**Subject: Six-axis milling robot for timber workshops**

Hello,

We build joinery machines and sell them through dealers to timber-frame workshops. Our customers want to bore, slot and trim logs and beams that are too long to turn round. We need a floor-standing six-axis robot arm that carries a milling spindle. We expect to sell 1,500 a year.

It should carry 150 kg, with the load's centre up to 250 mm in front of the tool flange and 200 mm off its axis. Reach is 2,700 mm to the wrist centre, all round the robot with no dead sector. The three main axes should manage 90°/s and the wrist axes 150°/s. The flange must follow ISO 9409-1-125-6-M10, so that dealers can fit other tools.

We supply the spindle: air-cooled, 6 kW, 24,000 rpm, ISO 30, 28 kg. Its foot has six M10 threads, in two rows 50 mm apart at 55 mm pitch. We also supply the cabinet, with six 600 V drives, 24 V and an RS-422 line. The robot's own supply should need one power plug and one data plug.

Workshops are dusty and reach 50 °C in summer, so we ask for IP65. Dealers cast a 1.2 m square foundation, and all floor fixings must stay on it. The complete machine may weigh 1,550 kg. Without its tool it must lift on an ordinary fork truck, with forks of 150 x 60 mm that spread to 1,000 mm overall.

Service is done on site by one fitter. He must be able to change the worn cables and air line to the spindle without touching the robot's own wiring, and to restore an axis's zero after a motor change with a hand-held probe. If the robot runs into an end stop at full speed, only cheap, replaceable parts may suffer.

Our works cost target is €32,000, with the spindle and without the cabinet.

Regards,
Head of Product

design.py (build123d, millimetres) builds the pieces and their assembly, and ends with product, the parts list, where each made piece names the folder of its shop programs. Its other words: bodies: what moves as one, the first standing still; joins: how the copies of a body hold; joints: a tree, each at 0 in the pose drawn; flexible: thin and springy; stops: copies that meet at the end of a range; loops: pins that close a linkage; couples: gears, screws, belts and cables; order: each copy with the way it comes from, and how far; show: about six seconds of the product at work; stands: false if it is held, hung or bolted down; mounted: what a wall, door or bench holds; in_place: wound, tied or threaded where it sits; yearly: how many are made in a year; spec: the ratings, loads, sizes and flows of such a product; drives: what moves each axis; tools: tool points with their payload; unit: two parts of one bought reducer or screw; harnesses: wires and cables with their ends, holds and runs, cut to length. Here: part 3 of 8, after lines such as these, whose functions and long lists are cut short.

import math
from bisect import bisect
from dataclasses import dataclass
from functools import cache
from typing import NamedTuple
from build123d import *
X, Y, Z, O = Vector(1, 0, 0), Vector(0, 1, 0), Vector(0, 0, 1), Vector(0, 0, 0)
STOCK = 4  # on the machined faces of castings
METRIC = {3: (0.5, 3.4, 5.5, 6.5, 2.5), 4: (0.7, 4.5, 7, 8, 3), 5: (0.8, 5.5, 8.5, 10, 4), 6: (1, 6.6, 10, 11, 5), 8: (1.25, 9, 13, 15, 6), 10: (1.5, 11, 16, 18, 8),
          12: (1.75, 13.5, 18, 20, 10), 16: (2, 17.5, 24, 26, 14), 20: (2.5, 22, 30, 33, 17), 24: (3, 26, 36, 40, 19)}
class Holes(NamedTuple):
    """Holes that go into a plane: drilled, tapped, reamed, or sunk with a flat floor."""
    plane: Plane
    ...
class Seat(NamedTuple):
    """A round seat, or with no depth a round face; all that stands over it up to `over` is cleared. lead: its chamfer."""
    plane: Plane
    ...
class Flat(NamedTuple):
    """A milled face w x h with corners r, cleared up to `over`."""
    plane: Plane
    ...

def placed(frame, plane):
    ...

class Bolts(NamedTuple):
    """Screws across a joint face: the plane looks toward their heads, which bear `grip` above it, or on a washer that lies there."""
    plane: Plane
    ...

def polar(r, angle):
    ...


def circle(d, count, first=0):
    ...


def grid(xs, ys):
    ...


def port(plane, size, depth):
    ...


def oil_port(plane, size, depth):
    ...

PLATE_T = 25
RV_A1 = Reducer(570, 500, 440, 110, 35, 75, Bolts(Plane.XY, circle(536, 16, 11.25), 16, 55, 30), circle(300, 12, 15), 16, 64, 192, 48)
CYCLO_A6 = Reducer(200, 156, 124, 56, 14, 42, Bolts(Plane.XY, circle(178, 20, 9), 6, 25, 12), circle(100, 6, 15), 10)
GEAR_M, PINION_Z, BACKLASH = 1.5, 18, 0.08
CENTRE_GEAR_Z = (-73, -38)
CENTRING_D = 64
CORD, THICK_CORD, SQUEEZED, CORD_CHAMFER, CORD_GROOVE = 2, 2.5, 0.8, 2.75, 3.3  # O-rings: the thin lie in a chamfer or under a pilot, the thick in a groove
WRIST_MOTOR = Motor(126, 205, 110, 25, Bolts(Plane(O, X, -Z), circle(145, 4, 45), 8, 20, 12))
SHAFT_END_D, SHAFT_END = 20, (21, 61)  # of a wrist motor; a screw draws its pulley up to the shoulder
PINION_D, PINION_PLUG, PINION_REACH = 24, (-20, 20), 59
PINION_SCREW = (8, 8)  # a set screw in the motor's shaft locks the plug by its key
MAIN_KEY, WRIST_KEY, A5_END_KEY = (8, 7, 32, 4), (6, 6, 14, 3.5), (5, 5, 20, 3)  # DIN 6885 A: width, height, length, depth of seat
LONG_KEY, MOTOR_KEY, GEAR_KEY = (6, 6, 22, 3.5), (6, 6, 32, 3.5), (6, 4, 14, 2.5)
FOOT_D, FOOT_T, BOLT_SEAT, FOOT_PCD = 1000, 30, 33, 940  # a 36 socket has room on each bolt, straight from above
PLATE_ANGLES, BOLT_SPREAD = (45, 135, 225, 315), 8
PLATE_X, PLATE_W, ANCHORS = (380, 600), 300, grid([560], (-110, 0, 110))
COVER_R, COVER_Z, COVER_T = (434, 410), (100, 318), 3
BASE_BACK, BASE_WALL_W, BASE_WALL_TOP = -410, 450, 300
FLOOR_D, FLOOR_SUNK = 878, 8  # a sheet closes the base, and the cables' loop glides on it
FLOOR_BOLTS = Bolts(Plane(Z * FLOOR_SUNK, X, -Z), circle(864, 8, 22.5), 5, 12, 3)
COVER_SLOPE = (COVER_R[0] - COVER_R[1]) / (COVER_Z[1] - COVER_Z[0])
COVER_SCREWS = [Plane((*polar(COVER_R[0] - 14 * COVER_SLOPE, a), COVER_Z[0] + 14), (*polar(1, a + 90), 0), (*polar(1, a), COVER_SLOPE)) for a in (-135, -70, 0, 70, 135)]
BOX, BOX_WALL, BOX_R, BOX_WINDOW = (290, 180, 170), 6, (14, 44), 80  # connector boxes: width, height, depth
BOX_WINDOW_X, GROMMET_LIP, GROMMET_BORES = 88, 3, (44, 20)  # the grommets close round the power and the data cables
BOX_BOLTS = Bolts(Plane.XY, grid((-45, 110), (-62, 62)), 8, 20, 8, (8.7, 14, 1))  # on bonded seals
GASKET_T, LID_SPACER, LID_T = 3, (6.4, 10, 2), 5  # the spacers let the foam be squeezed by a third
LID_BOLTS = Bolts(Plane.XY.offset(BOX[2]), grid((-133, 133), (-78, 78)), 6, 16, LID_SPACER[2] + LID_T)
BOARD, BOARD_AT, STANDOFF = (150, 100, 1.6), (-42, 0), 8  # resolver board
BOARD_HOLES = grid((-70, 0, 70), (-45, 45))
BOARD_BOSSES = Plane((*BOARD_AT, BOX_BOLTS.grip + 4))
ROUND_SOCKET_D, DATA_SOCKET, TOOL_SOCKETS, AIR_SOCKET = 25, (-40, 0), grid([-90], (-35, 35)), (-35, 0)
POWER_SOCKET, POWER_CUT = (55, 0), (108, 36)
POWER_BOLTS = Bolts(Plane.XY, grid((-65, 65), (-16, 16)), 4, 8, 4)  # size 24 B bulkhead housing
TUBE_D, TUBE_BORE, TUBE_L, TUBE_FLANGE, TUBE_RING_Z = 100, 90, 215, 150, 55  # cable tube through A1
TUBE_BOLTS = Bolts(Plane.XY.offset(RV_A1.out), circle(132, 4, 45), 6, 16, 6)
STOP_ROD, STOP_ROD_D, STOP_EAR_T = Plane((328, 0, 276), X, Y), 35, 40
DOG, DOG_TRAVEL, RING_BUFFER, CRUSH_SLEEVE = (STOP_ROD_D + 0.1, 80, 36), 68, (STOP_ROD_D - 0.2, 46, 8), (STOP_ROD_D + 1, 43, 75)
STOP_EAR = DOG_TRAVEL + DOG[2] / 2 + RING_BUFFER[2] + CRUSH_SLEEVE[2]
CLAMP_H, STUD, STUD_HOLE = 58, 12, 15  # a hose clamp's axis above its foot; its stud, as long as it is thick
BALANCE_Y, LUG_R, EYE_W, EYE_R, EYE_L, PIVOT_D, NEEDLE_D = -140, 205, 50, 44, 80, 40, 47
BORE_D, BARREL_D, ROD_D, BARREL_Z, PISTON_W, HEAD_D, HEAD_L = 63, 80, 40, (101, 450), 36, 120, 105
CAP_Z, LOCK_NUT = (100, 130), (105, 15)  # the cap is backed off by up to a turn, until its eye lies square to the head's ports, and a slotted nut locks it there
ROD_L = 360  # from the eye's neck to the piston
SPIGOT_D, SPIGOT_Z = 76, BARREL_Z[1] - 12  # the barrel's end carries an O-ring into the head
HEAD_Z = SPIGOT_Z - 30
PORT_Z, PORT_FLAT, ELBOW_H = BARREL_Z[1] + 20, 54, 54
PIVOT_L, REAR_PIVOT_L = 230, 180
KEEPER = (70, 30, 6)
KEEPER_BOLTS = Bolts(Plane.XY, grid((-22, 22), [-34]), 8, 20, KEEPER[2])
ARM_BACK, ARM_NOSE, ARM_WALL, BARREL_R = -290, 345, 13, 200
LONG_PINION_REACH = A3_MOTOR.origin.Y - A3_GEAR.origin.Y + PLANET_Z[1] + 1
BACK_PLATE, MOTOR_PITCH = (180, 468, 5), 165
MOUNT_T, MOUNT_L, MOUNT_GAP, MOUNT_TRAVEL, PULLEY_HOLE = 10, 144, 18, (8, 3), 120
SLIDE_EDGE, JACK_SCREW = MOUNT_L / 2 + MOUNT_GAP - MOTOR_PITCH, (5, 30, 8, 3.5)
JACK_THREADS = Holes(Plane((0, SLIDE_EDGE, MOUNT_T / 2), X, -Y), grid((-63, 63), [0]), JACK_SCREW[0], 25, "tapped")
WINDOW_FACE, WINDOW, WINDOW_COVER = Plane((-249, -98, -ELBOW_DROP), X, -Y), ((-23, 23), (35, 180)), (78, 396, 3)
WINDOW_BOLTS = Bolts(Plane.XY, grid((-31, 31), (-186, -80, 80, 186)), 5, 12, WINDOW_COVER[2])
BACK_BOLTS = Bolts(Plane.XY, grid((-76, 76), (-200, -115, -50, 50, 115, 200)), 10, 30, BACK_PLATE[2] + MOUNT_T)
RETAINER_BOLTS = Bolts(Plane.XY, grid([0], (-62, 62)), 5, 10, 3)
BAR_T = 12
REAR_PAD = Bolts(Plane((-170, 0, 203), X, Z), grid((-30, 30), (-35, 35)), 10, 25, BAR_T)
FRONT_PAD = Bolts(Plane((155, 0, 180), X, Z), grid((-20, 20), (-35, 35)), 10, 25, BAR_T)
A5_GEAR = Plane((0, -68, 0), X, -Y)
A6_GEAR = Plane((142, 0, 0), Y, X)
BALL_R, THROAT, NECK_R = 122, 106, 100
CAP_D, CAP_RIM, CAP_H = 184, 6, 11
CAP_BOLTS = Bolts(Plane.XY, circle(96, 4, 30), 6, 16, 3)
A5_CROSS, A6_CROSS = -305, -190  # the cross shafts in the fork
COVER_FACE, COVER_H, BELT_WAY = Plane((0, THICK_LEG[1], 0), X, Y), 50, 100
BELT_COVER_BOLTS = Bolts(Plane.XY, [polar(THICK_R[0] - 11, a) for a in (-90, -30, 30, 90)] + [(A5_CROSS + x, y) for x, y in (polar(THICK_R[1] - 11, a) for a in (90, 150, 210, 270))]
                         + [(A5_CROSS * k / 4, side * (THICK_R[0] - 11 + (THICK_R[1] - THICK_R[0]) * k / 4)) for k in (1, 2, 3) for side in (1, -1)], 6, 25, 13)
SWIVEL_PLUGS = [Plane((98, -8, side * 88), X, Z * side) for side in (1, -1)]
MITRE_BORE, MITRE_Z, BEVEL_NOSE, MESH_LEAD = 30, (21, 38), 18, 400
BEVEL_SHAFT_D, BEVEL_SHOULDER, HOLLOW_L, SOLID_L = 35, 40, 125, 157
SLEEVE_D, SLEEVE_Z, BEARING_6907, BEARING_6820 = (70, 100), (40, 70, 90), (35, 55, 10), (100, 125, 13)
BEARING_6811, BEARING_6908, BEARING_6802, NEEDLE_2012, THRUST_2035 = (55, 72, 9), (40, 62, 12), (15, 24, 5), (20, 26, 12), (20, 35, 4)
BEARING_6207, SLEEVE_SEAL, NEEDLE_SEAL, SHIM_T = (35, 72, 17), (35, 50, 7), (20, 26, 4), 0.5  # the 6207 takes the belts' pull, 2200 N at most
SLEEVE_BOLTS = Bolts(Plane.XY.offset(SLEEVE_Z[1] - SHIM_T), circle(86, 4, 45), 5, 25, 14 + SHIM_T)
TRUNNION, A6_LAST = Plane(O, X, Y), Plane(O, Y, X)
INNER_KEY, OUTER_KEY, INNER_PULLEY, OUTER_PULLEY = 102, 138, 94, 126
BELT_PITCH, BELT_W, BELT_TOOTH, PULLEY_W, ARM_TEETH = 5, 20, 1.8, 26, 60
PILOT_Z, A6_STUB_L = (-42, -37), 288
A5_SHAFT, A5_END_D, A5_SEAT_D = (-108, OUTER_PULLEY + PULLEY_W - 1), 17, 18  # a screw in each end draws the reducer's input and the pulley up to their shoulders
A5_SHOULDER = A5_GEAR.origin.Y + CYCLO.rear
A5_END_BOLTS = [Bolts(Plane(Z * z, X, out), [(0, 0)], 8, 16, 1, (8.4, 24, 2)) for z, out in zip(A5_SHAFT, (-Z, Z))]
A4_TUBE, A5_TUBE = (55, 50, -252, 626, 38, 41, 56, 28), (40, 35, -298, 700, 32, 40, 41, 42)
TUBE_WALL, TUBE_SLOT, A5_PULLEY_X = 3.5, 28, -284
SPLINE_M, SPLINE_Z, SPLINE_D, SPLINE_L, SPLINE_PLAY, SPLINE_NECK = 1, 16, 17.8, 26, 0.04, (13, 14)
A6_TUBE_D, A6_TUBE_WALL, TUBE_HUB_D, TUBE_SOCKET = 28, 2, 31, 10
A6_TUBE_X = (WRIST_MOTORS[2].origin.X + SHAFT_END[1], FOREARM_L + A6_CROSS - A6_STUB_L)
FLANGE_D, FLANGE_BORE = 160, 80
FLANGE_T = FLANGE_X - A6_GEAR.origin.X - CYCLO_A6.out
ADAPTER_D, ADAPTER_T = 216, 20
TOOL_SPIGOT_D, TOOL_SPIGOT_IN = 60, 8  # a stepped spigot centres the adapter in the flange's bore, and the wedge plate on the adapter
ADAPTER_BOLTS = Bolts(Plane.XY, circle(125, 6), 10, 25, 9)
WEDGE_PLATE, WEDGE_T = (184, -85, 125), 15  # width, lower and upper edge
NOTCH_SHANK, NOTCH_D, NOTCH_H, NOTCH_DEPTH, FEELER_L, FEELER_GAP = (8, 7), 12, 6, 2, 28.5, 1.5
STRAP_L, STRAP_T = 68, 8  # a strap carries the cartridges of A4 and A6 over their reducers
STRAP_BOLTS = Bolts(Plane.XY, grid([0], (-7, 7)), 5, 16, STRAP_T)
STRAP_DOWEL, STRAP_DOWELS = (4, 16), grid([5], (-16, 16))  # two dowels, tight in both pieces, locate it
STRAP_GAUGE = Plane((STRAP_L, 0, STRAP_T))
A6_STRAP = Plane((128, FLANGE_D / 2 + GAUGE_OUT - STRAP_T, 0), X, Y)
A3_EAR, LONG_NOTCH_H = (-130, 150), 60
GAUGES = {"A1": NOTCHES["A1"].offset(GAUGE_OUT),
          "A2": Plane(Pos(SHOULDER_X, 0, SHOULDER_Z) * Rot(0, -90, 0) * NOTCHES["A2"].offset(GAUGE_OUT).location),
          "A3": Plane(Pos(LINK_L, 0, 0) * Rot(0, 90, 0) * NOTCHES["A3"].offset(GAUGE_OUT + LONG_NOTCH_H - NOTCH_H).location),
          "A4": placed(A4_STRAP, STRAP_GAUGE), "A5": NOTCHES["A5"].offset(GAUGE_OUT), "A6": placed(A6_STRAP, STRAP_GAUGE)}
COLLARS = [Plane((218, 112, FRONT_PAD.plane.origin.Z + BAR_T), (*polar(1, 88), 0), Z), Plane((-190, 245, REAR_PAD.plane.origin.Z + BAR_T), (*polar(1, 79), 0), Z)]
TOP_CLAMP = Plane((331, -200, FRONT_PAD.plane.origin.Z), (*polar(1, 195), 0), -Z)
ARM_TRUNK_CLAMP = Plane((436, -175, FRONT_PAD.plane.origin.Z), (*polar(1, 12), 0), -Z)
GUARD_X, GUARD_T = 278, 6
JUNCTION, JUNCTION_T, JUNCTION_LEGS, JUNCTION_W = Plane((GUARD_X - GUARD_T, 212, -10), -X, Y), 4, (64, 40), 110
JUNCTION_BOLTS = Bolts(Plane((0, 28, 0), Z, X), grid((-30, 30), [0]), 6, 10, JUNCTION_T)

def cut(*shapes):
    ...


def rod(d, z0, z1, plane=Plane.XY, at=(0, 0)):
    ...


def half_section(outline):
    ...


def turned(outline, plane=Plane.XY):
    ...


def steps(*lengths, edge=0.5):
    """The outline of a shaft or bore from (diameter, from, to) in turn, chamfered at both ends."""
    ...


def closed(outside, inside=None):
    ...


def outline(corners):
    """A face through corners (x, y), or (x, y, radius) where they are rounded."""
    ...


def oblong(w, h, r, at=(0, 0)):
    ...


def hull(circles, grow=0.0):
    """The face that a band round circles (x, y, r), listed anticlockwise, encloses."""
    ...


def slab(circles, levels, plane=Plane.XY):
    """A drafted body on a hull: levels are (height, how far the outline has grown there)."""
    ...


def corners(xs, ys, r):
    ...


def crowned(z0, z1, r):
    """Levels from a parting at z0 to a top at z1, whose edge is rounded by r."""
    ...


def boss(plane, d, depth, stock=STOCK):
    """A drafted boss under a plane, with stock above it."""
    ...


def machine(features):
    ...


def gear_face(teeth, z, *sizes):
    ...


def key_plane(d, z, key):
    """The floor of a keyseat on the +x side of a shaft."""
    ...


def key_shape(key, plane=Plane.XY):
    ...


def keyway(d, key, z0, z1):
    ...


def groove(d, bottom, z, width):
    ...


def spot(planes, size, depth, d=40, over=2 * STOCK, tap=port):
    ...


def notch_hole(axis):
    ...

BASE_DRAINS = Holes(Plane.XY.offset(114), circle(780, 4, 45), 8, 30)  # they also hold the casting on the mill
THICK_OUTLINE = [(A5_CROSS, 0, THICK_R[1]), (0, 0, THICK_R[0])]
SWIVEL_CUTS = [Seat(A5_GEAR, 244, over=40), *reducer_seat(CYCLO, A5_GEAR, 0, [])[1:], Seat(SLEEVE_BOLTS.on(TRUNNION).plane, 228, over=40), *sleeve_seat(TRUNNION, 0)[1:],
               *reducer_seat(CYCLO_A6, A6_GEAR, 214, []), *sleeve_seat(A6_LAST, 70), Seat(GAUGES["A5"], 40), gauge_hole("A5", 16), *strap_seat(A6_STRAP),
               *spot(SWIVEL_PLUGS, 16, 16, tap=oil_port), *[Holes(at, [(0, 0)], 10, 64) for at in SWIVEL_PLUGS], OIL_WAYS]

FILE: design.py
@cache
def swivel_housing_body():
    top = A5_GEAR.origin.Y
    with BuildPart() as part:
        with BuildSketch():
            with BuildLine():
                Polyline((70, SLEEVE_Z[1] + STOCK), (0, SLEEVE_Z[1] + STOCK), (0, top - STOCK), (BALL_R - 3, top - STOCK), (BALL_R - 2, top + 26), (BALL_R, top + 28))
                TangentArc((BALL_R, top + 28), (70, SLEEVE_Z[1] + STOCK), tangent=(-0.03, 1))
            make_face()
        revolve(axis=Axis.Y)
        add(turned(closed([(128, 30), (142, 92), (2 * NECK_R, 126), (2 * NECK_R, A6_GEAR.origin.X + STOCK)]), A6_LAST))
        add([boss(A6_STRAP, 25, 22), slab([(*at, 6) for at in STRAP_DOWELS], [(-14, 0.6), (STOCK, 0)], A6_STRAP)])
        add([slab([(0, 0, 18), (22, 0, 19)], [(-50, 2), (STOCK, 0)], at) for at in SWIVEL_PLUGS])
        add([slab(corners((84, 130), (4, 52), 10), crowned(side * 40, side * 82, 4)) for side in (1, -1)])  # pads on the neck
        add(slab(corners((BALL_R + 0.5, A6_GEAR.origin.X + 2), (-104, -80), 2), [(-36, -1), (0, 0), (36, -1)]))  # pad and ear for the A5 cartridge
        add(slab(corners((BALL_R + 1.5, A6_GEAR.origin.X - 0.5), (GAUGES["A5"].origin.Y - 11, -90), 3), [(-12, -0.5), (0, 0), (12, -0.5)]))
    return part.part


def swivel_housing_room():
    ball = turned(closed([(172, -110), (172, -4), (100, 40), (62, 40), (62, 110)]), TRUNNION) - rod(118, SLEEVE_Z[0], 130, A6_LAST)
    return [ball + turned(closed([(62, 20), (62, 76), (96, 76), (96, 190)]), A6_LAST)]


def make_swivel_housing():
    with BuildPart() as part:
        add(swivel_housing_body())
        cut(*swivel_housing_room())
        machine(SWIVEL_CUTS)
    return part.part


BELT_COVER_CUTS = [Flat(Plane((A5_CROSS / 2 + 8, 0, 0), X, -Z), 500, 200), BELT_COVER_BOLTS.sunk(30), BELT_COVER_BOLTS.clear()]


def belt_cover_body():
    return slab(THICK_OUTLINE, [(-3, 0), (14, -1), (24, -4), (33, -10), (41, -19), (46, -30), (49, -44), (COVER_H, -60)])


def belt_cover_room():
    return slab(THICK_OUTLINE, [(-30, -22), (-3, -21), (24, -22), (34, -28), (40, -38), (COVER_H - 7, -60)])


def make_belt_cover():
    with BuildPart() as part:
        add(belt_cover_body())
        cut(belt_cover_room())
        machine(BELT_COVER_CUTS)
    return part.part


BOX_CUTS = [Flat(Plane(O, X, -Z), BOX[0] + 30, BOX[1] + 30), *[Seat(Plane((BOX_WINDOW_X, 0, 0), X, -Z), d, depth) for d, depth in ((BOX_WINDOW + 8, GROMMET_LIP), (BOX_WINDOW, BOX_BOLTS.grip + 1))],
            Holes(Plane(O, X, -Z), BOX_BOLTS.spots, METRIC[8][1], BOX_BOLTS.grip + 1), Holes(BOARD_BOSSES, BOARD_HOLES, 3, 7, "tapped"),
            Flat(LID_BOLTS.plane, BOX[0] + 30, BOX[1] + 30), LID_BOLTS.tapped()]


def connector_box_body():
    return slab(corners((-BOX[0] / 2, BOX[0] / 2), (-BOX[1] / 2, BOX[1] / 2), BOX_R[0]), [(-3, -4), (BOX[2] + 3, 0)])


def connector_box_room():
    inside = corners((BOX_WALL - BOX[0] / 2, BOX[0] / 2 - BOX_WALL), (BOX_WALL - BOX[1] / 2, BOX[1] / 2 - BOX_WALL), BOX_R[1])
    return slab(inside, [(BOX_BOLTS.grip, -7), (BOX_BOLTS.grip + 3, -4), (BOX[2] + 3, 0), (BOX[2] + 40, -1)]) - [boss(placed(BOARD_BOSSES, Plane((*at, 0))), 10, 6, 0) for at in BOARD_HOLES]


@cache
def make_connector_box():
    with BuildPart() as part:
        add(connector_box_body())
        cut(connector_box_room())
        machine(BOX_CUTS)
    return part.part


# Turned pieces: outlines are (diameter, z), with a third number for a chamfer

FIT = 0.01  # k6 under a bearing
TIGHT = 0.05  # of a hub or plug that only its fit keeps from walking off
SLIDE = 0.04  # g6 in a pilot bore
P7 = 0.025  # the bore of a pulley, gear or hub that is pressed on is so much under size
CIRCLIP_35, GEAR_RING, CLIP_GROOVE = (33, 41, 1.5), (28.8, 33.4, 1.5), 1.6  # the groove's bottom, outside, thickness
CABLE_TUBE_END = RV_A1.out + TUBE_BOLTS.grip
GEAR_BEARING_Z = (CENTRE_GEAR_Z[0], CENTRE_GEAR_Z[1] - BEARING_6820[2])
TUBE_RING_D = RV_A1.bore - 2 * SQUEEZED * THICK_CORD
CABLE_TUBE = ([(TUBE_D + FIT, CABLE_TUBE_END - TUBE_L, 1.5), *groove(TUBE_D + FIT, 96.5, CENTRE_GEAR_Z[0] - 3.15, 3.15), (TUBE_D + FIT, CENTRE_GEAR_Z[1]), (RV_A1.bore - SLIDE, CENTRE_GEAR_Z[1], 1),
               *groove(RV_A1.bore - SLIDE, TUBE_RING_D, TUBE_RING_Z, CORD_GROOVE), (RV_A1.bore - SLIDE, RV_A1.out), (TUBE_FLANGE, RV_A1.out, 0.5), (TUBE_FLANGE, CABLE_TUBE_END, 0.5)],
              steps((TUBE_BORE, CABLE_TUBE_END - TUBE_L, CABLE_TUBE_END), edge=2))
CABLE_TUBE_CUTS = [TUBE_BOLTS.clear()]


def make_cable_tube():
    with BuildPart() as part:
        revolve(half_section(closed(*CABLE_TUBE)), Axis.Z)
        machine(CABLE_TUBE_CUTS)
    return part.part


def tip_d(teeth):
    return GEAR_M * (teeth + 2)


GEAR_SEAT = BEARING_6820[1] - 3 * FIT  # N7: these outer rings turn
CENTRE_GEAR = ([(tip_d(RV_A1.sun), z) for z in CENTRE_GEAR_Z],
               steps((GEAR_SEAT, CENTRE_GEAR_Z[0], CENTRE_GEAR_Z[0] + BEARING_6820[2]), (119, CENTRE_GEAR_Z[0] + BEARING_6820[2], GEAR_BEARING_Z[1]), (GEAR_SEAT, GEAR_BEARING_Z[1], CENTRE_GEAR_Z[1])))
CENTRE_GEAR_CUTS = [Holes(Plane.XY.offset(CENTRE_GEAR_Z[1]), circle(205, 12), 25, CENTRE_GEAR_Z[1] - CENTRE_GEAR_Z[0] + 0.5)]


def make_centre_gear():
    with BuildPart() as part:
        extrude(gear_face(RV_A1.sun, CENTRE_GEAR_Z[0]), CENTRE_GEAR_Z[1] - CENTRE_GEAR_Z[0], dir=Z)
        revolve(half_section(closed([(300, z) for z in CENTRE_GEAR_Z], CENTRE_GEAR[1])), Axis.Z, mode=Mode.INTERSECT)
        machine(CENTRE_GEAR_CUTS)
    return part.part


PINION_FACE = 19


def pinion_outline(reach):
    """Plug for the motor's shaft, shank for the lip seal, a neck where the hob runs out, and the teeth."""
    neck, teeth = reach - PINION_FACE - 16, reach - PINION_FACE
    plug = PINION_D - 2 * FIT  # g6, a push fit
    return [(plug, PINION_PLUG[0], 1), (plug, PINION_PLUG[1]), (32, PINION_PLUG[1]), (32, neck, 1), (22, neck), (22, teeth), (tip_d(PINION_Z), teeth), (tip_d(PINION_Z), reach, 0.5)]


PINION_KEY = key_plane(PINION_D, 0, MAIN_KEY)
PINION_LOCK = placed(PINION_KEY, Plane((10, 0, MAIN_KEY[1] + PINION_SCREW[1])))
PINION_LOCK_HOLE = port(PINION_LOCK, *PINION_SCREW)


def pinion(reach):
    with BuildPart() as part:
        revolve(half_section(closed(pinion_outline(reach)[:-2])), Axis.Z)
        extrude(gear_face(PINION_Z, reach - PINION_FACE), PINION_FACE, dir=Z)
        cut(key_shape(MAIN_KEY, PINION_KEY))
    return part.part


@cache
def make_pinion():
    return pinion(PINION_REACH)


def make_long_pinion():
    return pinion(LONG_PINION_REACH)


MITRE_SEAT = [(MITRE_BORE + FIT, BEVEL_NOSE, 0.5), *groove(MITRE_BORE + FIT, GEAR_RING[0], MITRE_Z[0] - CLIP_GROOVE, CLIP_GROOVE), (MITRE_BORE + FIT, MITRE_Z[1])]


def bevel_outline(length, pulley):
    d = BEVEL_SHAFT_D + FIT
    return [*MITRE_SEAT, (41, MITRE_Z[1]), (41, BEVEL_SHOULDER), (d, BEVEL_SHOULDER), *[p for z in (SLEEVE_Z[2], pulley + PULLEY_W) for p in groove(d, CIRCLIP_35[0], z, CLIP_GROOVE)], (d, length, 0.5)]


NEEDLE_Z = HOLLOW_L - NEEDLE_SEAL[2] - NEEDLE_2012[2]
HOLLOW_BEVEL = (bevel_outline(HOLLOW_L, INNER_PULLEY), steps((21, BEVEL_NOSE, NEEDLE_Z), (NEEDLE_2012[1], NEEDLE_Z, HOLLOW_L)))
SOLID_BEVEL = (bevel_outline(SOLID_L, OUTER_PULLEY),)
STUB_STEP = A6_CROSS - A5_CROSS + BEVEL_NOSE - THRUST_2035[2] - SLIDE  # its thrust goes through a needle bearing into the A5 bevel shaft
SPLINE_FROM = A6_STUB_L - SPLINE_L
INPUT_BEVEL = ([(BEARING_6802[0], PILOT_Z[0], 0.5), (BEARING_6802[0], PILOT_Z[1]), (18, PILOT_Z[1]), (18, BEVEL_NOSE), *MITRE_SEAT, (THRUST_2035[1], MITRE_Z[1]), (THRUST_2035[1], STUB_STEP, 0.5),
                (20 - FIT, STUB_STEP), (20 - FIT, SPLINE_FROM - SPLINE_NECK[1], 0.5), (SPLINE_NECK[0], SPLINE_FROM - SPLINE_NECK[1]), (SPLINE_NECK[0], SPLINE_FROM), (SPLINE_D, SPLINE_FROM), (SPLINE_D, A6_STUB_L, 2)],)
MITRE_KEY, HOLLOW_KEY, SOLID_KEY = key_plane(MITRE_BORE, sum(MITRE_Z) / 2, GEAR_KEY), key_plane(BEVEL_SHAFT_D, INNER_KEY, WRIST_KEY), key_plane(BEVEL_SHAFT_D, OUTER_KEY, LONG_KEY)


def bevel_shaft(outlines, key, keyseat):
    with BuildPart() as part:
        revolve(half_section(closed(*outlines)), Axis.Z)
        cut(key_shape(GEAR_KEY, MITRE_KEY), key_shape(key, keyseat))
    return part.part


@cache
def make_hollow_bevel_shaft():
    return bevel_shaft(HOLLOW_BEVEL, WRIST_KEY, HOLLOW_KEY)


@cache
def make_solid_bevel_shaft():
    return bevel_shaft(SOLID_BEVEL, LONG_KEY, SOLID_KEY)


def make_input_bevel_shaft():
    with BuildPart() as part:
        revolve(half_section(closed(*INPUT_BEVEL)), Axis.Z)
        cut(key_shape(GEAR_KEY, MITRE_KEY))
        extrude(Face(Wire.make_circle(SPLINE_D, Plane.XY.offset(SPLINE_FROM)), [gear_face(SPLINE_Z, SPLINE_FROM, SPLINE_M, SPLINE_PLAY).outer_wire()]), SPLINE_L, dir=Z, mode=Mode.SUBTRACT)
    return part.part


SLEEVE_SHOULDERS = (SLEEVE_Z[0] + BEARING_6907[2], SLEEVE_Z[2] - BEARING_6207[2])  # the seal sits between them
BEARING_SLEEVE = (steps((SLEEVE_D[0] - SLIDE, *SLEEVE_Z[:2]), (SLEEVE_D[1], *SLEEVE_Z[1:])),
                  steps((BEARING_6907[1] - 2 * FIT, SLEEVE_Z[0], SLEEVE_SHOULDERS[0]), (SLEEVE_SEAL[1], *SLEEVE_SHOULDERS), (BEARING_6207[1] - 2 * FIT, SLEEVE_SHOULDERS[1], SLEEVE_Z[2])))  # M7
BEARING_SLEEVE_CUTS = [SLEEVE_BOLTS.sunk(6), SLEEVE_BOLTS.clear()]


@cache
def make_bearing_sleeve():
    with BuildPart() as part:
        revolve(half_section(closed(*BEARING_SLEEVE)), Axis.Z)
        machine(BEARING_SLEEVE_CUTS)
    return part.part


@cache
def make_sleeve_shim():
    """Chosen in steps of 0.05 for the mesh's backlash."""
    with BuildPart() as part:
        add(rod(SLEEVE_D[1], 0, SHIM_T))
        pierce([(0, 0)], SLEEVE_D[0] + 0.5)
        pierce(SLEEVE_BOLTS.spots, METRIC[SLEEVE_BOLTS.size][1])
    return part.part


A5_SHAFT_OUTLINE = steps((A5_END_D - SLIDE, A5_SHAFT[0], A5_SHOULDER), (20 - FIT, A5_SHOULDER, OUTER_PULLEY), (A5_SEAT_D + FIT, OUTER_PULLEY, A5_SHAFT[1]), edge=1)
A5_END_SEAT, A5_PULLEY_SEAT = key_plane(A5_END_D, A5_SHOULDER - 18, A5_END_KEY), key_plane(A5_SEAT_D, OUTER_KEY, LONG_KEY)


def make_a5_shaft():
    with BuildPart() as part:
        revolve(half_section(closed(A5_SHAFT_OUTLINE)), Axis.Z)
        cut(key_shape(A5_END_KEY, A5_END_SEAT), key_shape(LONG_KEY, A5_PULLEY_SEAT))
        machine([bolt.tapped() for bolt in A5_END_BOLTS])
    return part.part


def tube_outline(d, seat, x0, x1, depth, journal, outside, _):
    length, bore = x1 - x0, d - 2 * TUBE_WALL
    return steps((d, 0, journal), (outside, journal, length)), steps((seat, 0, depth), (bore, depth, length - depth), (seat, length - depth, length), edge=1)


def drive_tube(tube):
    """Precision tube, with a bored seat and a slot for a key at each end, and a journal for bearing and pulley."""
    _, _, x0, x1, _, _, outside, rear_slot = tube
    with BuildPart() as part:
        revolve(half_section(closed(*tube_outline(*tube))), Axis.Z)
        with BuildSketch(Plane(O, Z, X)):
            for end, slot in ((0, rear_slot), (x1 - x0, TUBE_SLOT)):
                with Locations((end, 0)):
                    SlotOverall(2 * slot, WRIST_KEY[0] + SLIDE)
        extrude(amount=outside, mode=Mode.SUBTRACT)
    return part.part


def make_a4_drive_tube():
    return drive_tube(A4_TUBE)


def make_a5_drive_tube():
    return drive_tube(A5_TUBE)


def make_a6_drive_tube():
    with BuildPart() as part:
        with BuildSketch():
            Circle(A6_TUBE_D / 2)
            Circle(A6_TUBE_D / 2 - A6_TUBE_WALL, mode=Mode.SUBTRACT)
        extrude(amount=A6_TUBE_X[1] - A6_TUBE_X[0])
    return part.part


def tube_hub(bore, length):
    return steps((TUBE_HUB_D, 0, length + TUBE_SOCKET)), steps((bore, 0, length), (A6_TUBE_D + SLIDE, length, length + TUBE_SOCKET))


MOTOR_HUB_L = SHAFT_END[1] - SHAFT_END[0]
MOTOR_HUB, SPLINE_HUB = tube_hub(SHAFT_END_D - P7, MOTOR_HUB_L), tube_hub(SPLINE_M * (SPLINE_Z - 2), SPLINE_L)


def make_motor_hub():
    with BuildPart() as part:
        revolve(half_section(closed(*MOTOR_HUB)), Axis.Z)
        cut(keyway(SHAFT_END_D, MOTOR_KEY, 0, MOTOR_HUB_L))
    return part.part


def make_spline_hub():
    with BuildPart() as part:
        revolve(half_section(closed(*SPLINE_HUB)), Axis.Z)
        extrude(gear_face(SPLINE_Z, 0, SPLINE_M, 0), SPLINE_L, dir=Z, mode=Mode.SUBTRACT)
    return part.part


# The A5 tube's rear bearing stands in a flange in the A6 motor's mount; z runs along the forearm
MOUNT_X, FLANGE_END = ARM_BACK - BACK_PLATE[2], A5_TUBE[2] + BEARING_6908[2]
BEARING_FLANGE = (steps((WRIST_MOTOR.pilot + TIGHT, A5_TUBE[2] - 2, MOUNT_X), (PULLEY_HOLE - 2, MOUNT_X, FLANGE_END)), steps((57, A5_TUBE[2] - 2, A5_TUBE[2]), (BEARING_6908[1], A5_TUBE[2], FLANGE_END)))


def make_bearing_flange():
    with BuildPart() as part:
        revolve(half_section(closed(*BEARING_FLANGE)), Axis.Z)
    return part.part


BUSH_CAP = (52, 7)
BUSH = (steps((CENTRING_D + TIGHT, -38, -1), edge=1), steps((BUSH_CAP[0], -38, -1)))


def make_centring_bush():
    with BuildPart() as part:
        revolve(half_section(closed(*BUSH)), Axis.Z)
    return part.part


WRIST_CAP = [(CAP_D, 0, 0.5), (CAP_D, CAP_RIM), (CAP_D - 8, 8), (CAP_D - 44, 10.5), (CAP_D - 70, CAP_H)]
WRIST_CAP_CUTS = [CAP_BOLTS.sunk(CAP_H - CAP_BOLTS.grip)._replace(d=16), CAP_BOLTS.clear()]


def make_wrist_cap():
    with BuildPart() as part:
        revolve(half_section(closed(WRIST_CAP)), Axis.Z)
        machine(WRIST_CAP_CUTS)
    return part.part


FLANGE_BOLTS = Bolts(Plane.XY.offset(-FLANGE_T), CYCLO_A6.out_spots, 10, 30, FLANGE_T - 11)
TOOL_FLANGE = (steps((FLANGE_D - SLIDE, -FLANGE_T - 3, 0), edge=1), steps((CYCLO_A6.carrier, -FLANGE_T - 3, -FLANGE_T), (FLANGE_BORE, -FLANGE_T, 0)))
PIN_AT = polar(62.5, 30)
JACK_HOLES = Holes(Plane.XY, circle(142, 2, 90), 6, FLANGE_T + 4, "tapped")  # to hold it on the mill, and to draw it off its pilot
TOOL_FLANGE_CUTS = [FLANGE_BOLTS.sunk(11)._replace(d=17), FLANGE_BOLTS.clear(), ADAPTER_BOLTS.tapped(), Holes(Plane.XY, [PIN_AT], 10, 10, "reamed"), notch_hole("A6")]


def make_tool_flange():
    with BuildPart() as part:
        revolve(half_section(closed(*TOOL_FLANGE)), Axis.Z)
        machine([JACK_HOLES, *TOOL_FLANGE_CUTS])
    return part.part


CENTRING_SPIGOT = ([*steps((FLANGE_BORE - 2 * FIT, -TOOL_SPIGOT_IN, 0), edge=1), (TOOL_SPIGOT_D + TIGHT, 0), (TOOL_SPIGOT_D + TIGHT, ADAPTER_T - 3),
                    (TOOL_SPIGOT_D - 2 * FIT, ADAPTER_T - 1), (TOOL_SPIGOT_D - 2 * FIT, ADAPTER_T + WEDGE_T, 1)], steps((44, -TOOL_SPIGOT_IN, ADAPTER_T + WEDGE_T)))


def make_centring_spigot():
    with BuildPart() as part:
        revolve(half_section(closed(*CENTRING_SPIGOT)), Axis.Z)
    return part.part


PIVOT_PIN = [(PIVOT_D - 2 * FIT, -PIVOT_L, 2), *groove(PIVOT_D - 2 * FIT, 32, 0, KEEPER[2] + 0.2), (PIVOT_D - 2 * FIT, 14, 1)]
REAR_PIVOT_PIN = [(56, -REAR_PIVOT_L - 6, 1), (56, -REAR_PIVOT_L, 0.5), (PIVOT_PIN[0][0], -REAR_PIVOT_L), *PIVOT_PIN[1:]]  # its head keeps the overhung eye on


def make_pivot_pin():
    with BuildPart() as part:
        revolve(half_section(closed(PIVOT_PIN)), Axis.Z)
    return part.part


def make_rear_pivot_pin():
    with BuildPart() as part:
        revolve(half_section(closed(REAR_PIVOT_PIN)), Axis.Z)
    return part.part


STOP_CLIP = STOP_EAR + STOP_EAR_T + 1
STOP_ROD_OUTLINE = [(STOP_ROD_D - SLIDE, -STOP_CLIP - 6, 1), *[p for z in (-STOP_CLIP - CLIP_GROOVE, STOP_CLIP) for p in groove(STOP_ROD_D - SLIDE, CIRCLIP_35[0], z, CLIP_GROOVE)], (STOP_ROD_D - SLIDE, STOP_CLIP + 6, 1)]
STOP_DOG = [steps((d, -DOG[2] / 2, DOG[2] / 2), edge=1) for d in (DOG[1], DOG[0])]


def make_stop_rod():
    with BuildPart() as part:
        revolve(half_section(closed(STOP_ROD_OUTLINE)), Axis.Z)
    return part.part


def make_stop_dog():
    with BuildPart() as part:
        revolve(half_section(closed(*STOP_DOG)), Axis.Z)
    return part.part


@cache
def make_crush_sleeve():
    with BuildPart() as part:
        with BuildSketch():
            Circle(CRUSH_SLEEVE[1] / 2)
            Circle(CRUSH_SLEEVE[0] / 2, mode=Mode.SUBTRACT)
        extrude(amount=CRUSH_SLEEVE[2])
    return part.part


def notch_pin_outline(height):
    return steps((NOTCH_SHANK[0] + 3 * FIT, -NOTCH_SHANK[1], 0), (NOTCH_D, 0, height))


def notch_pin(height):
    with BuildPart() as part:
        revolve(half_section(closed(notch_pin_outline(height))), Axis.Z)
        with BuildSketch(Plane.YZ):
            Polygon((0, height - NOTCH_DEPTH), (NOTCH_DEPTH, height), (-NOTCH_DEPTH, height), align=None)
        extrude(amount=NOTCH_D, both=True, mode=Mode.SUBTRACT)
    return part.part


@cache
def make_notch_pin():
    return notch_pin(NOTCH_H)


def make_long_notch_pin():
    return notch_pin(LONG_NOTCH_H)


# The counterbalance's z runs from its rear pivot toward the rod; the barrel has M80 x 2 at both ends, the eyes M24
EYE = [(40, -EYE_R), (2 * EYE_R, -EYE_R / 2), (2 * EYE_R, EYE_R / 2), (48, 52), (48, EYE_L, 1)]
EYE_SIDES = [Plane(Y * side * EYE_W / 2, Z, Y * side) for side in (1, -1)]
NIPPLE = Plane((2 - EYE_R, 0, 0), Z, -X)  # its grease goes in between the two needle bearings
EYE_CUTS = [*[Flat(at, 140, 110, 20) for at in EYE_SIDES], Seat(EYE_SIDES[1], NEEDLE_D, EYE_W + 0.5, 0.5), port(Plane.XY.offset(EYE_L), 24, 34),
            *spot([NIPPLE], 6, 8, 14), Holes(NIPPLE, [(0, 0)], 3, 20)]
BARREL_RING_D, BARREL_RING_Z = SPIGOT_D - 2 * SQUEEZED * THICK_CORD, SPIGOT_Z + 4.5
BARREL = ([*steps((BARREL_D, BARREL_Z[0], SPIGOT_Z), edge=1.5), (SPIGOT_D - 2 * SLIDE, SPIGOT_Z), *groove(SPIGOT_D - 2 * SLIDE, BARREL_RING_D, BARREL_RING_Z, CORD_GROOVE), (SPIGOT_D - 2 * SLIDE, BARREL_Z[1], 0.5)],
          steps((BORE_D, *BARREL_Z), edge=1.5))
BARREL_CAP = ([(24, EYE_L - 30, 2), (24, EYE_L - 6), (19, EYE_L - 6), (19, EYE_L), (100, EYE_L, 4), (100, CAP_Z[1], 1)],
              [(0, CAP_Z[0]), (BARREL_D + 1, CAP_Z[0]), (BARREL_D + 1, CAP_Z[0] + 6), (BARREL_D, CAP_Z[0] + 6), (BARREL_D, CAP_Z[1], 0.5)])
BREATHER = Plane((50, 0, CAP_Z[0] - 10), Z, X)  # it vents the room behind the piston, and looks down
CYLINDER_CAP_CUTS = [oil_port(BREATHER, 8, 10), Holes(BREATHER, [(0, 0)], 4, 30), Holes(Plane.XY.offset(CAP_Z[0]), [(22, 0)], 3, 10)]
ROD_SEAL, ROD_WIPER, PISTON_SEAL = (ROD_D, 48, 6), (ROD_D, 46, 4), (55, BORE_D, 6)
ROD_SEAL_Z, ROD_WIPER_Z = HEAD_Z + HEAD_L - 17, HEAD_Z + HEAD_L - 7
CYLINDER_HEAD = (steps((HEAD_D, HEAD_Z, HEAD_Z + HEAD_L), edge=2),
                 [(BARREL_D, HEAD_Z, 0.5), (BARREL_D, SPIGOT_Z - 6), (BARREL_D + 1, SPIGOT_Z - 6), (BARREL_D + 1, SPIGOT_Z), (SPIGOT_D, SPIGOT_Z, 0.5), (SPIGOT_D, BARREL_Z[1]), (52, BARREL_Z[1]), (52, PORT_Z + 9),
                  (ROD_D, PORT_Z + 9), *groove(ROD_D, ROD_SEAL[1], ROD_SEAL_Z, ROD_SEAL[2]), *groove(ROD_D, ROD_WIPER[1], ROD_WIPER_Z, ROD_WIPER[2]), (ROD_D, HEAD_Z + HEAD_L, 1)])
HEAD_PORTS = [Plane(way * PORT_FLAT + Z * PORT_Z, -Z, way) for way in (X, -X, -Y, Y)]  # two accumulators, gauge, filling valve; M16 x 1.5 (ISO 9974), with a seal in each fitting's collar
BURST_PORT = Plane((0, 37, HEAD_Z + HEAD_L))
CYLINDER_HEAD_CUTS = [*[feature for at in HEAD_PORTS for feature in (Flat(at, 150, 100), oil_port(at, 16, 14), Holes(at, [(0, 0)], 10, 32))],
                      oil_port(BURST_PORT, 12, 13), Holes(BURST_PORT, [(0, 0)], 5, BURST_PORT.origin.Z - PORT_Z)]
PISTON_Z = -EYE_L - ROD_L  # the rod's z runs from its eye's middle
PISTON_BORE, PISTON_SEAT, PISTON_RING_Z, ROD_END = 30, 20, PISTON_Z - 12, PISTON_Z - PISTON_W - 32  # the piston sits on a spigot with an O-ring, under a lock nut
PISTON_RING_D = PISTON_BORE - 2 * SQUEEZED * THICK_CORD
PISTON_ROD = [(24, ROD_END, 2), *groove(24, 19, PISTON_Z - PISTON_SEAT - 6, 6)[:3], (PISTON_BORE - SLIDE, PISTON_Z - PISTON_SEAT, 1), *groove(PISTON_BORE - SLIDE, PISTON_RING_D, PISTON_RING_Z, CORD_GROOVE),
              (PISTON_BORE - SLIDE, PISTON_Z), (ROD_D - SLIDE, PISTON_Z, 1.5), (ROD_D - SLIDE, -EYE_L, 1.5), (19, -EYE_L), (19, 6 - EYE_L), (24, 6 - EYE_L), (24, 30 - EYE_L, 2)]
PISTON_ROD_CUTS = [Flat(Plane((side * 18, 0, -EYE_L - 3), Z, X * side), 26, 70, r=10) for side in (1, -1)]  # for a 36 spanner
PISTON = ([(BORE_D - 0.1, -PISTON_W, 1), *groove(BORE_D - 0.1, PISTON_SEAL[0], -21, PISTON_SEAL[2]), (BORE_D - 0.1, 0, 1)],
          [(25, -PISTON_W, 0.5), (25, -PISTON_SEAT - 1), (PISTON_BORE, -PISTON_SEAT - 1), (PISTON_BORE, 0, 1)])


@cache
def make_cylinder_eye():
    with BuildPart() as part:
        revolve(half_section(closed(EYE)), Axis.Z)
        machine(EYE_CUTS)
    return part.part


def make_cylinder_barrel():
    with BuildPart() as part:
        revolve(half_section(closed(*BARREL)), Axis.Z)
    return part.part


def make_cylinder_cap():
    with BuildPart() as part:
        revolve(half_section(closed(*BARREL_CAP) + [(0, BARREL_CAP[0][0][1])]), Axis.Z)
        machine(CYLINDER_CAP_CUTS)
    return part.part


def make_cylinder_head():
    with BuildPart() as part:
        revolve(half_section(closed(*CYLINDER_HEAD)), Axis.Z)
        machine(CYLINDER_HEAD_CUTS)
    return part.part


def make_piston_rod():
    with BuildPart() as part:
        revolve(half_section(closed(PISTON_ROD)), Axis.Z)
        machine(PISTON_ROD_CUTS)
    return part.part


def make_piston():
    with BuildPart() as part:
        revolve(half_section(closed(*PISTON)), Axis.Z)
    return part.part


# Plates, sheet and tube

def spots_on(plane, planes):
    return [tuple(plane.to_local_coords(at.origin))[:2] for at in planes]


FLOOR_PLATE_CUTS = [Holes(Plane.XY, [polar(FOOT_PCD / 2, side * BOLT_SPREAD) for side in (-1, 1)], 24, PLATE_T + 1, "tapped"), Holes(Plane.XY, ANCHORS, METRIC[20][1], PLATE_T + 1)]
PLATE_CHAMFER = 25
FLOOR_PLATE = outline([(x, side * y, *r) for side in (-1, 1) for x, y, *r in [(PLATE_X[0], PLATE_W / 2, 12), (PLATE_X[1] - PLATE_CHAMFER, PLATE_W / 2), (PLATE_X[1], PLATE_W / 2 - PLATE_CHAMFER)][::-side]])


@cache
def make_floor_plate():
    with BuildPart() as part:
        extrude(FLOOR_PLATE, -PLATE_T)
        machine(FLOOR_PLATE_CUTS)
    return part.part


def cover_cone(z0, z1, inset=0.0):
    return [(2 * (COVER_R[0] - (z - COVER_Z[0]) * COVER_SLOPE - inset * math.hypot(1, COVER_SLOPE)), z) for z in (z0, z1)]


BASE_COVER_CUTS = [Holes(at, [(0, 0)], METRIC[6][1], COVER_T + 1) for at in COVER_SCREWS]


def make_base_cover():
    """Open at the back, it springs off over the pedestal."""
    hem = COVER_Z[0] + 1  # clear of the cast ledge
    with BuildPart() as part:
        revolve(half_section(closed(cover_cone(hem, COVER_Z[1]), cover_cone(hem, COVER_Z[1], COVER_T))), Axis.Z)
        split(bisect_by=Plane.YZ.offset(BASE_BACK + 26))
        machine(BASE_COVER_CUTS)
    return part.part


def pierce(spots, d):
    with Locations(*spots):
        Cylinder(d / 2, 100, mode=Mode.SUBTRACT)


def make_base_floor():
    with BuildPart() as part:
        add(rod(FLOOR_D, 0, FLOOR_BOLTS.grip))
        pierce(FLOOR_BOLTS.spots, METRIC[FLOOR_BOLTS.size][1])
        pierce(BASE_DRAINS.spots, BASE_DRAINS.d)
    return part.part


@cache
def make_box_gasket():
    with BuildPart() as part:
        with BuildSketch():
            RectangleRounded(*BOX[:2], BOX_R[0])
            RectangleRounded(BOX[0] - 2 * BOX_WALL, BOX[1] - 2 * BOX_WALL, BOX_R[1], mode=Mode.SUBTRACT)
        extrude(amount=GASKET_T)
        pierce(LID_BOLTS.spots, LID_SPACER[1])
    return part.part


POWER_FACE = Plane((*POWER_SOCKET, LID_T), Y, Z)
POWER_LID_CUTS = [POWER_BOLTS.on(POWER_FACE).tapped(LID_T + 0.5)]


def make_power_lid():
    with BuildPart() as part:
        with BuildSketch():
            RectangleRounded(*BOX[:2], BOX_R[0])
            with Locations(POWER_SOCKET):
                RectangleRounded(*POWER_CUT[::-1], 3, mode=Mode.SUBTRACT)
        extrude(amount=LID_T)
        pierce(LID_BOLTS.spots, METRIC[6][1])
        pierce(TOOL_SOCKETS, ROUND_SOCKET_D + 0.3)
        pierce([AIR_SOCKET], 16.3)
        machine(POWER_LID_CUTS)
    return part.part

def make_data_lid():
    with BuildPart() as part:
        with BuildSketch():
            RectangleRounded(*BOX[:2], BOX_R[0])
        extrude(amount=LID_T)
        pierce(LID_BOLTS.spots, METRIC[6][1])
        pierce([DATA_SOCKET], ROUND_SOCKET_D + 0.3)
    return part.part


def make_resolver_board():
    with BuildPart() as part:
        with BuildSketch():
            Rectangle(*BOARD[:2])
        extrude(amount=BOARD[2])
        pierce(BOARD_HOLES, 3.2)
    return part.part


def make_back_plate():
    with BuildPart() as part:
        extrude(oblong(*BACK_PLATE[:2], 40), BACK_PLATE[2])
        pierce(grid([0], (-MOTOR_PITCH, 0, MOTOR_PITCH)), PULLEY_HOLE)
        pierce(BACK_BOLTS.spots, METRIC[BACK_BOLTS.size][1])
    return part.part


MOUNT_FACE = Plane.XY.offset(MOUNT_T)
MOUNT_CUTS = [Seat(MOUNT_FACE, WRIST_MOTOR.pilot, MOUNT_T + 0.5, 0.5), WRIST_MOTOR.bolts._replace(plane=MOUNT_FACE).tapped(MOUNT_T + 1)]


def make_motor_mount():
    with BuildPart() as part:
        extrude(oblong(BACK_PLATE[0], MOUNT_L, 6), MOUNT_T)
        pierce([(x, y) for x, y in BACK_BOLTS.spots if abs(y) < MOUNT_L / 2], METRIC[BACK_BOLTS.size][1])
        machine(MOUNT_CUTS)
    return part.part


@cache
def make_motor_slide():
    half, near, far = BACK_PLATE[0] / 2, SLIDE_EDGE, BACK_PLATE[1] / 2 - MOTOR_PITCH
    inward, outward = MOUNT_TRAVEL
    with BuildPart() as part:
        with BuildSketch():
            add(outline([(-half, near, 6), (half, near, 6), (half, far, 40), (-half, far, 40)]))
            with Locations(*[(x, y - MOTOR_PITCH + (inward - outward) / 2) for x, y in BACK_BOLTS.spots if y > MOUNT_L / 2]):
                SlotCenterToCenter(inward + outward, METRIC[BACK_BOLTS.size][1], rotation=90, mode=Mode.SUBTRACT)
        extrude(amount=MOUNT_T)
        machine([*MOUNT_CUTS, JACK_THREADS])
    return part.part


def make_window_cover():
    with BuildPart() as part:
        extrude(oblong(*WINDOW_COVER[:2], 8), WINDOW_COVER[2])
        pierce(WINDOW_BOLTS.spots, METRIC[WINDOW_BOLTS.size][1])
    return part.part


def make_bearing_retainer():
    """It holds the outer ring of the A4 tube's bearing in the bulkhead."""
    lower, upper = [(*at, 10) for at in RETAINER_BOLTS.spots]
    with BuildPart() as part:
        extrude(hull([lower, (0, 0, 46), upper, (0, 0, 46)]), RETAINER_BOLTS.grip, dir=Z)
        pierce([(0, 0)], BEARING_6811[1] - 4)
        pierce(RETAINER_BOLTS.spots, METRIC[RETAINER_BOLTS.size][1])
    return part.part


@cache
def make_pin_keeper():
    with BuildPart() as part:
        extrude(oblong(*KEEPER[:2], 4, (0, -16.5 - KEEPER[1] / 2)), KEEPER[2])
        pierce(KEEPER_BOLTS.spots, METRIC[8][1])
    return part.part


GAUGE_STRAP_CUTS = [STRAP_BOLTS.clear(), Holes(Plane.XY.offset(STRAP_T), STRAP_DOWELS, STRAP_DOWEL[0], STRAP_T + 1, "reamed"), port(STRAP_GAUGE, 12, STRAP_T + 1)]


@cache
def make_gauge_strap():
    lower, upper = [(*at, 6) for at in STRAP_DOWELS]
    with BuildPart() as part:
        extrude(hull([(0, 0, 13), lower, (STRAP_L, 0, 11), upper]), STRAP_T, dir=Z)
        machine(GAUGE_STRAP_CUTS)
    return part.part


REAR_BAR_STUDS = spots_on(REAR_PAD.plane, COLLARS[1:])
FRONT_BAR_STUDS = spots_on(FRONT_PAD.plane, [COLLARS[0], TOP_CLAMP, ARM_TRUNK_CLAMP])
GUARD_BOLTS = Bolts(Plane((GUARD_X, 0, FRONT_PAD.plane.origin.Z), Y, -Z), grid((85, 135), [-36]), 8, 16, GUARD_T)
REAR_BAR_CUTS = [Holes(Plane.XY.offset(BAR_T), REAR_BAR_STUDS, STUD, BAR_T + 1, "tapped")]
FRONT_BAR_CUTS = [Holes(Plane.XY.offset(BAR_T), FRONT_BAR_STUDS, STUD, BAR_T + 1, "tapped"),
                  Holes(Plane.XY.offset(BAR_T), spots_on(FRONT_PAD.plane, [Plane(at) for at in GUARD_BOLTS.places()]), GUARD_BOLTS.size, BAR_T + 1, "tapped")]


def make_rear_hose_bar():
    with BuildPart() as part:
        extrude(hull([(-30, 35, 18), (-30, -35, 18), (30, -35, 18), (30, 35, 18), (*REAR_BAR_STUDS[0], 30)][1:]), BAR_T, dir=Z)
        pierce(REAR_PAD.spots, METRIC[10][1])
        machine(REAR_BAR_CUTS)
    return part.part


def make_front_hose_bar():
    (x, y), (far_x, far_y), front = *FRONT_BAR_STUDS[1:], GUARD_X - FRONT_PAD.plane.origin.X - 7
    with BuildPart() as part:
        extrude(outline([(24, 155, 12), (-38, 56, 20), (-38, -60, 30), (x - 14, y - 26, 15), (far_x + 26, far_y - 16, 15), (far_x + 18, far_y + 26, 15), (x + 10, y + 28, 20), (front, -90, 30), (front, 155, 12)]), BAR_T)
        pierce(FRONT_PAD.spots, METRIC[10][1])
        machine(FRONT_BAR_CUTS)
    return part.part


def angle_section(t, r, leg_x, leg_y):
    """An L of sheet with its outer corner at the origin, bent on the inner radius r."""
    return outline([(0, 0, r + t), (leg_x, 0), (leg_x, t), (t, t, r), (t, leg_y), (0, leg_y)])


# The guard hangs from its top flange, and its lower tip is bent forward; outline as (across, down)
GUARD_FLANGE, GUARD_TOP, GUARD_KNEE, GUARD_BEND, GUARD_R = 50, (62, 170), 292, 25, 3 * GUARD_T
GUARD_OUTLINE = [(GUARD_TOP[0], -1), (GUARD_TOP[1], -1), (GUARD_TOP[1], 32), (262, 140, 200), (282, GUARD_KNEE - 12), (282, GUARD_KNEE + 12), (196, 388, 6), (128, 384, 6), (158, GUARD_KNEE + 12), (158, GUARD_KNEE - 12),
                 (158, 128, 130), (GUARD_TOP[0], 86, 8)]
GUARD_AT = Plane((GUARD_X, 0, FRONT_PAD.plane.origin.Z), Y, -X)
GUARD_CUTS = [GUARD_BOLTS._replace(plane=Plane(GUARD_AT.location.inverse() * GUARD_BOLTS.plane.location)).clear(), JUNCTION_BOLTS.on(Plane(GUARD_AT.location.inverse() * JUNCTION.location)).tapped()]
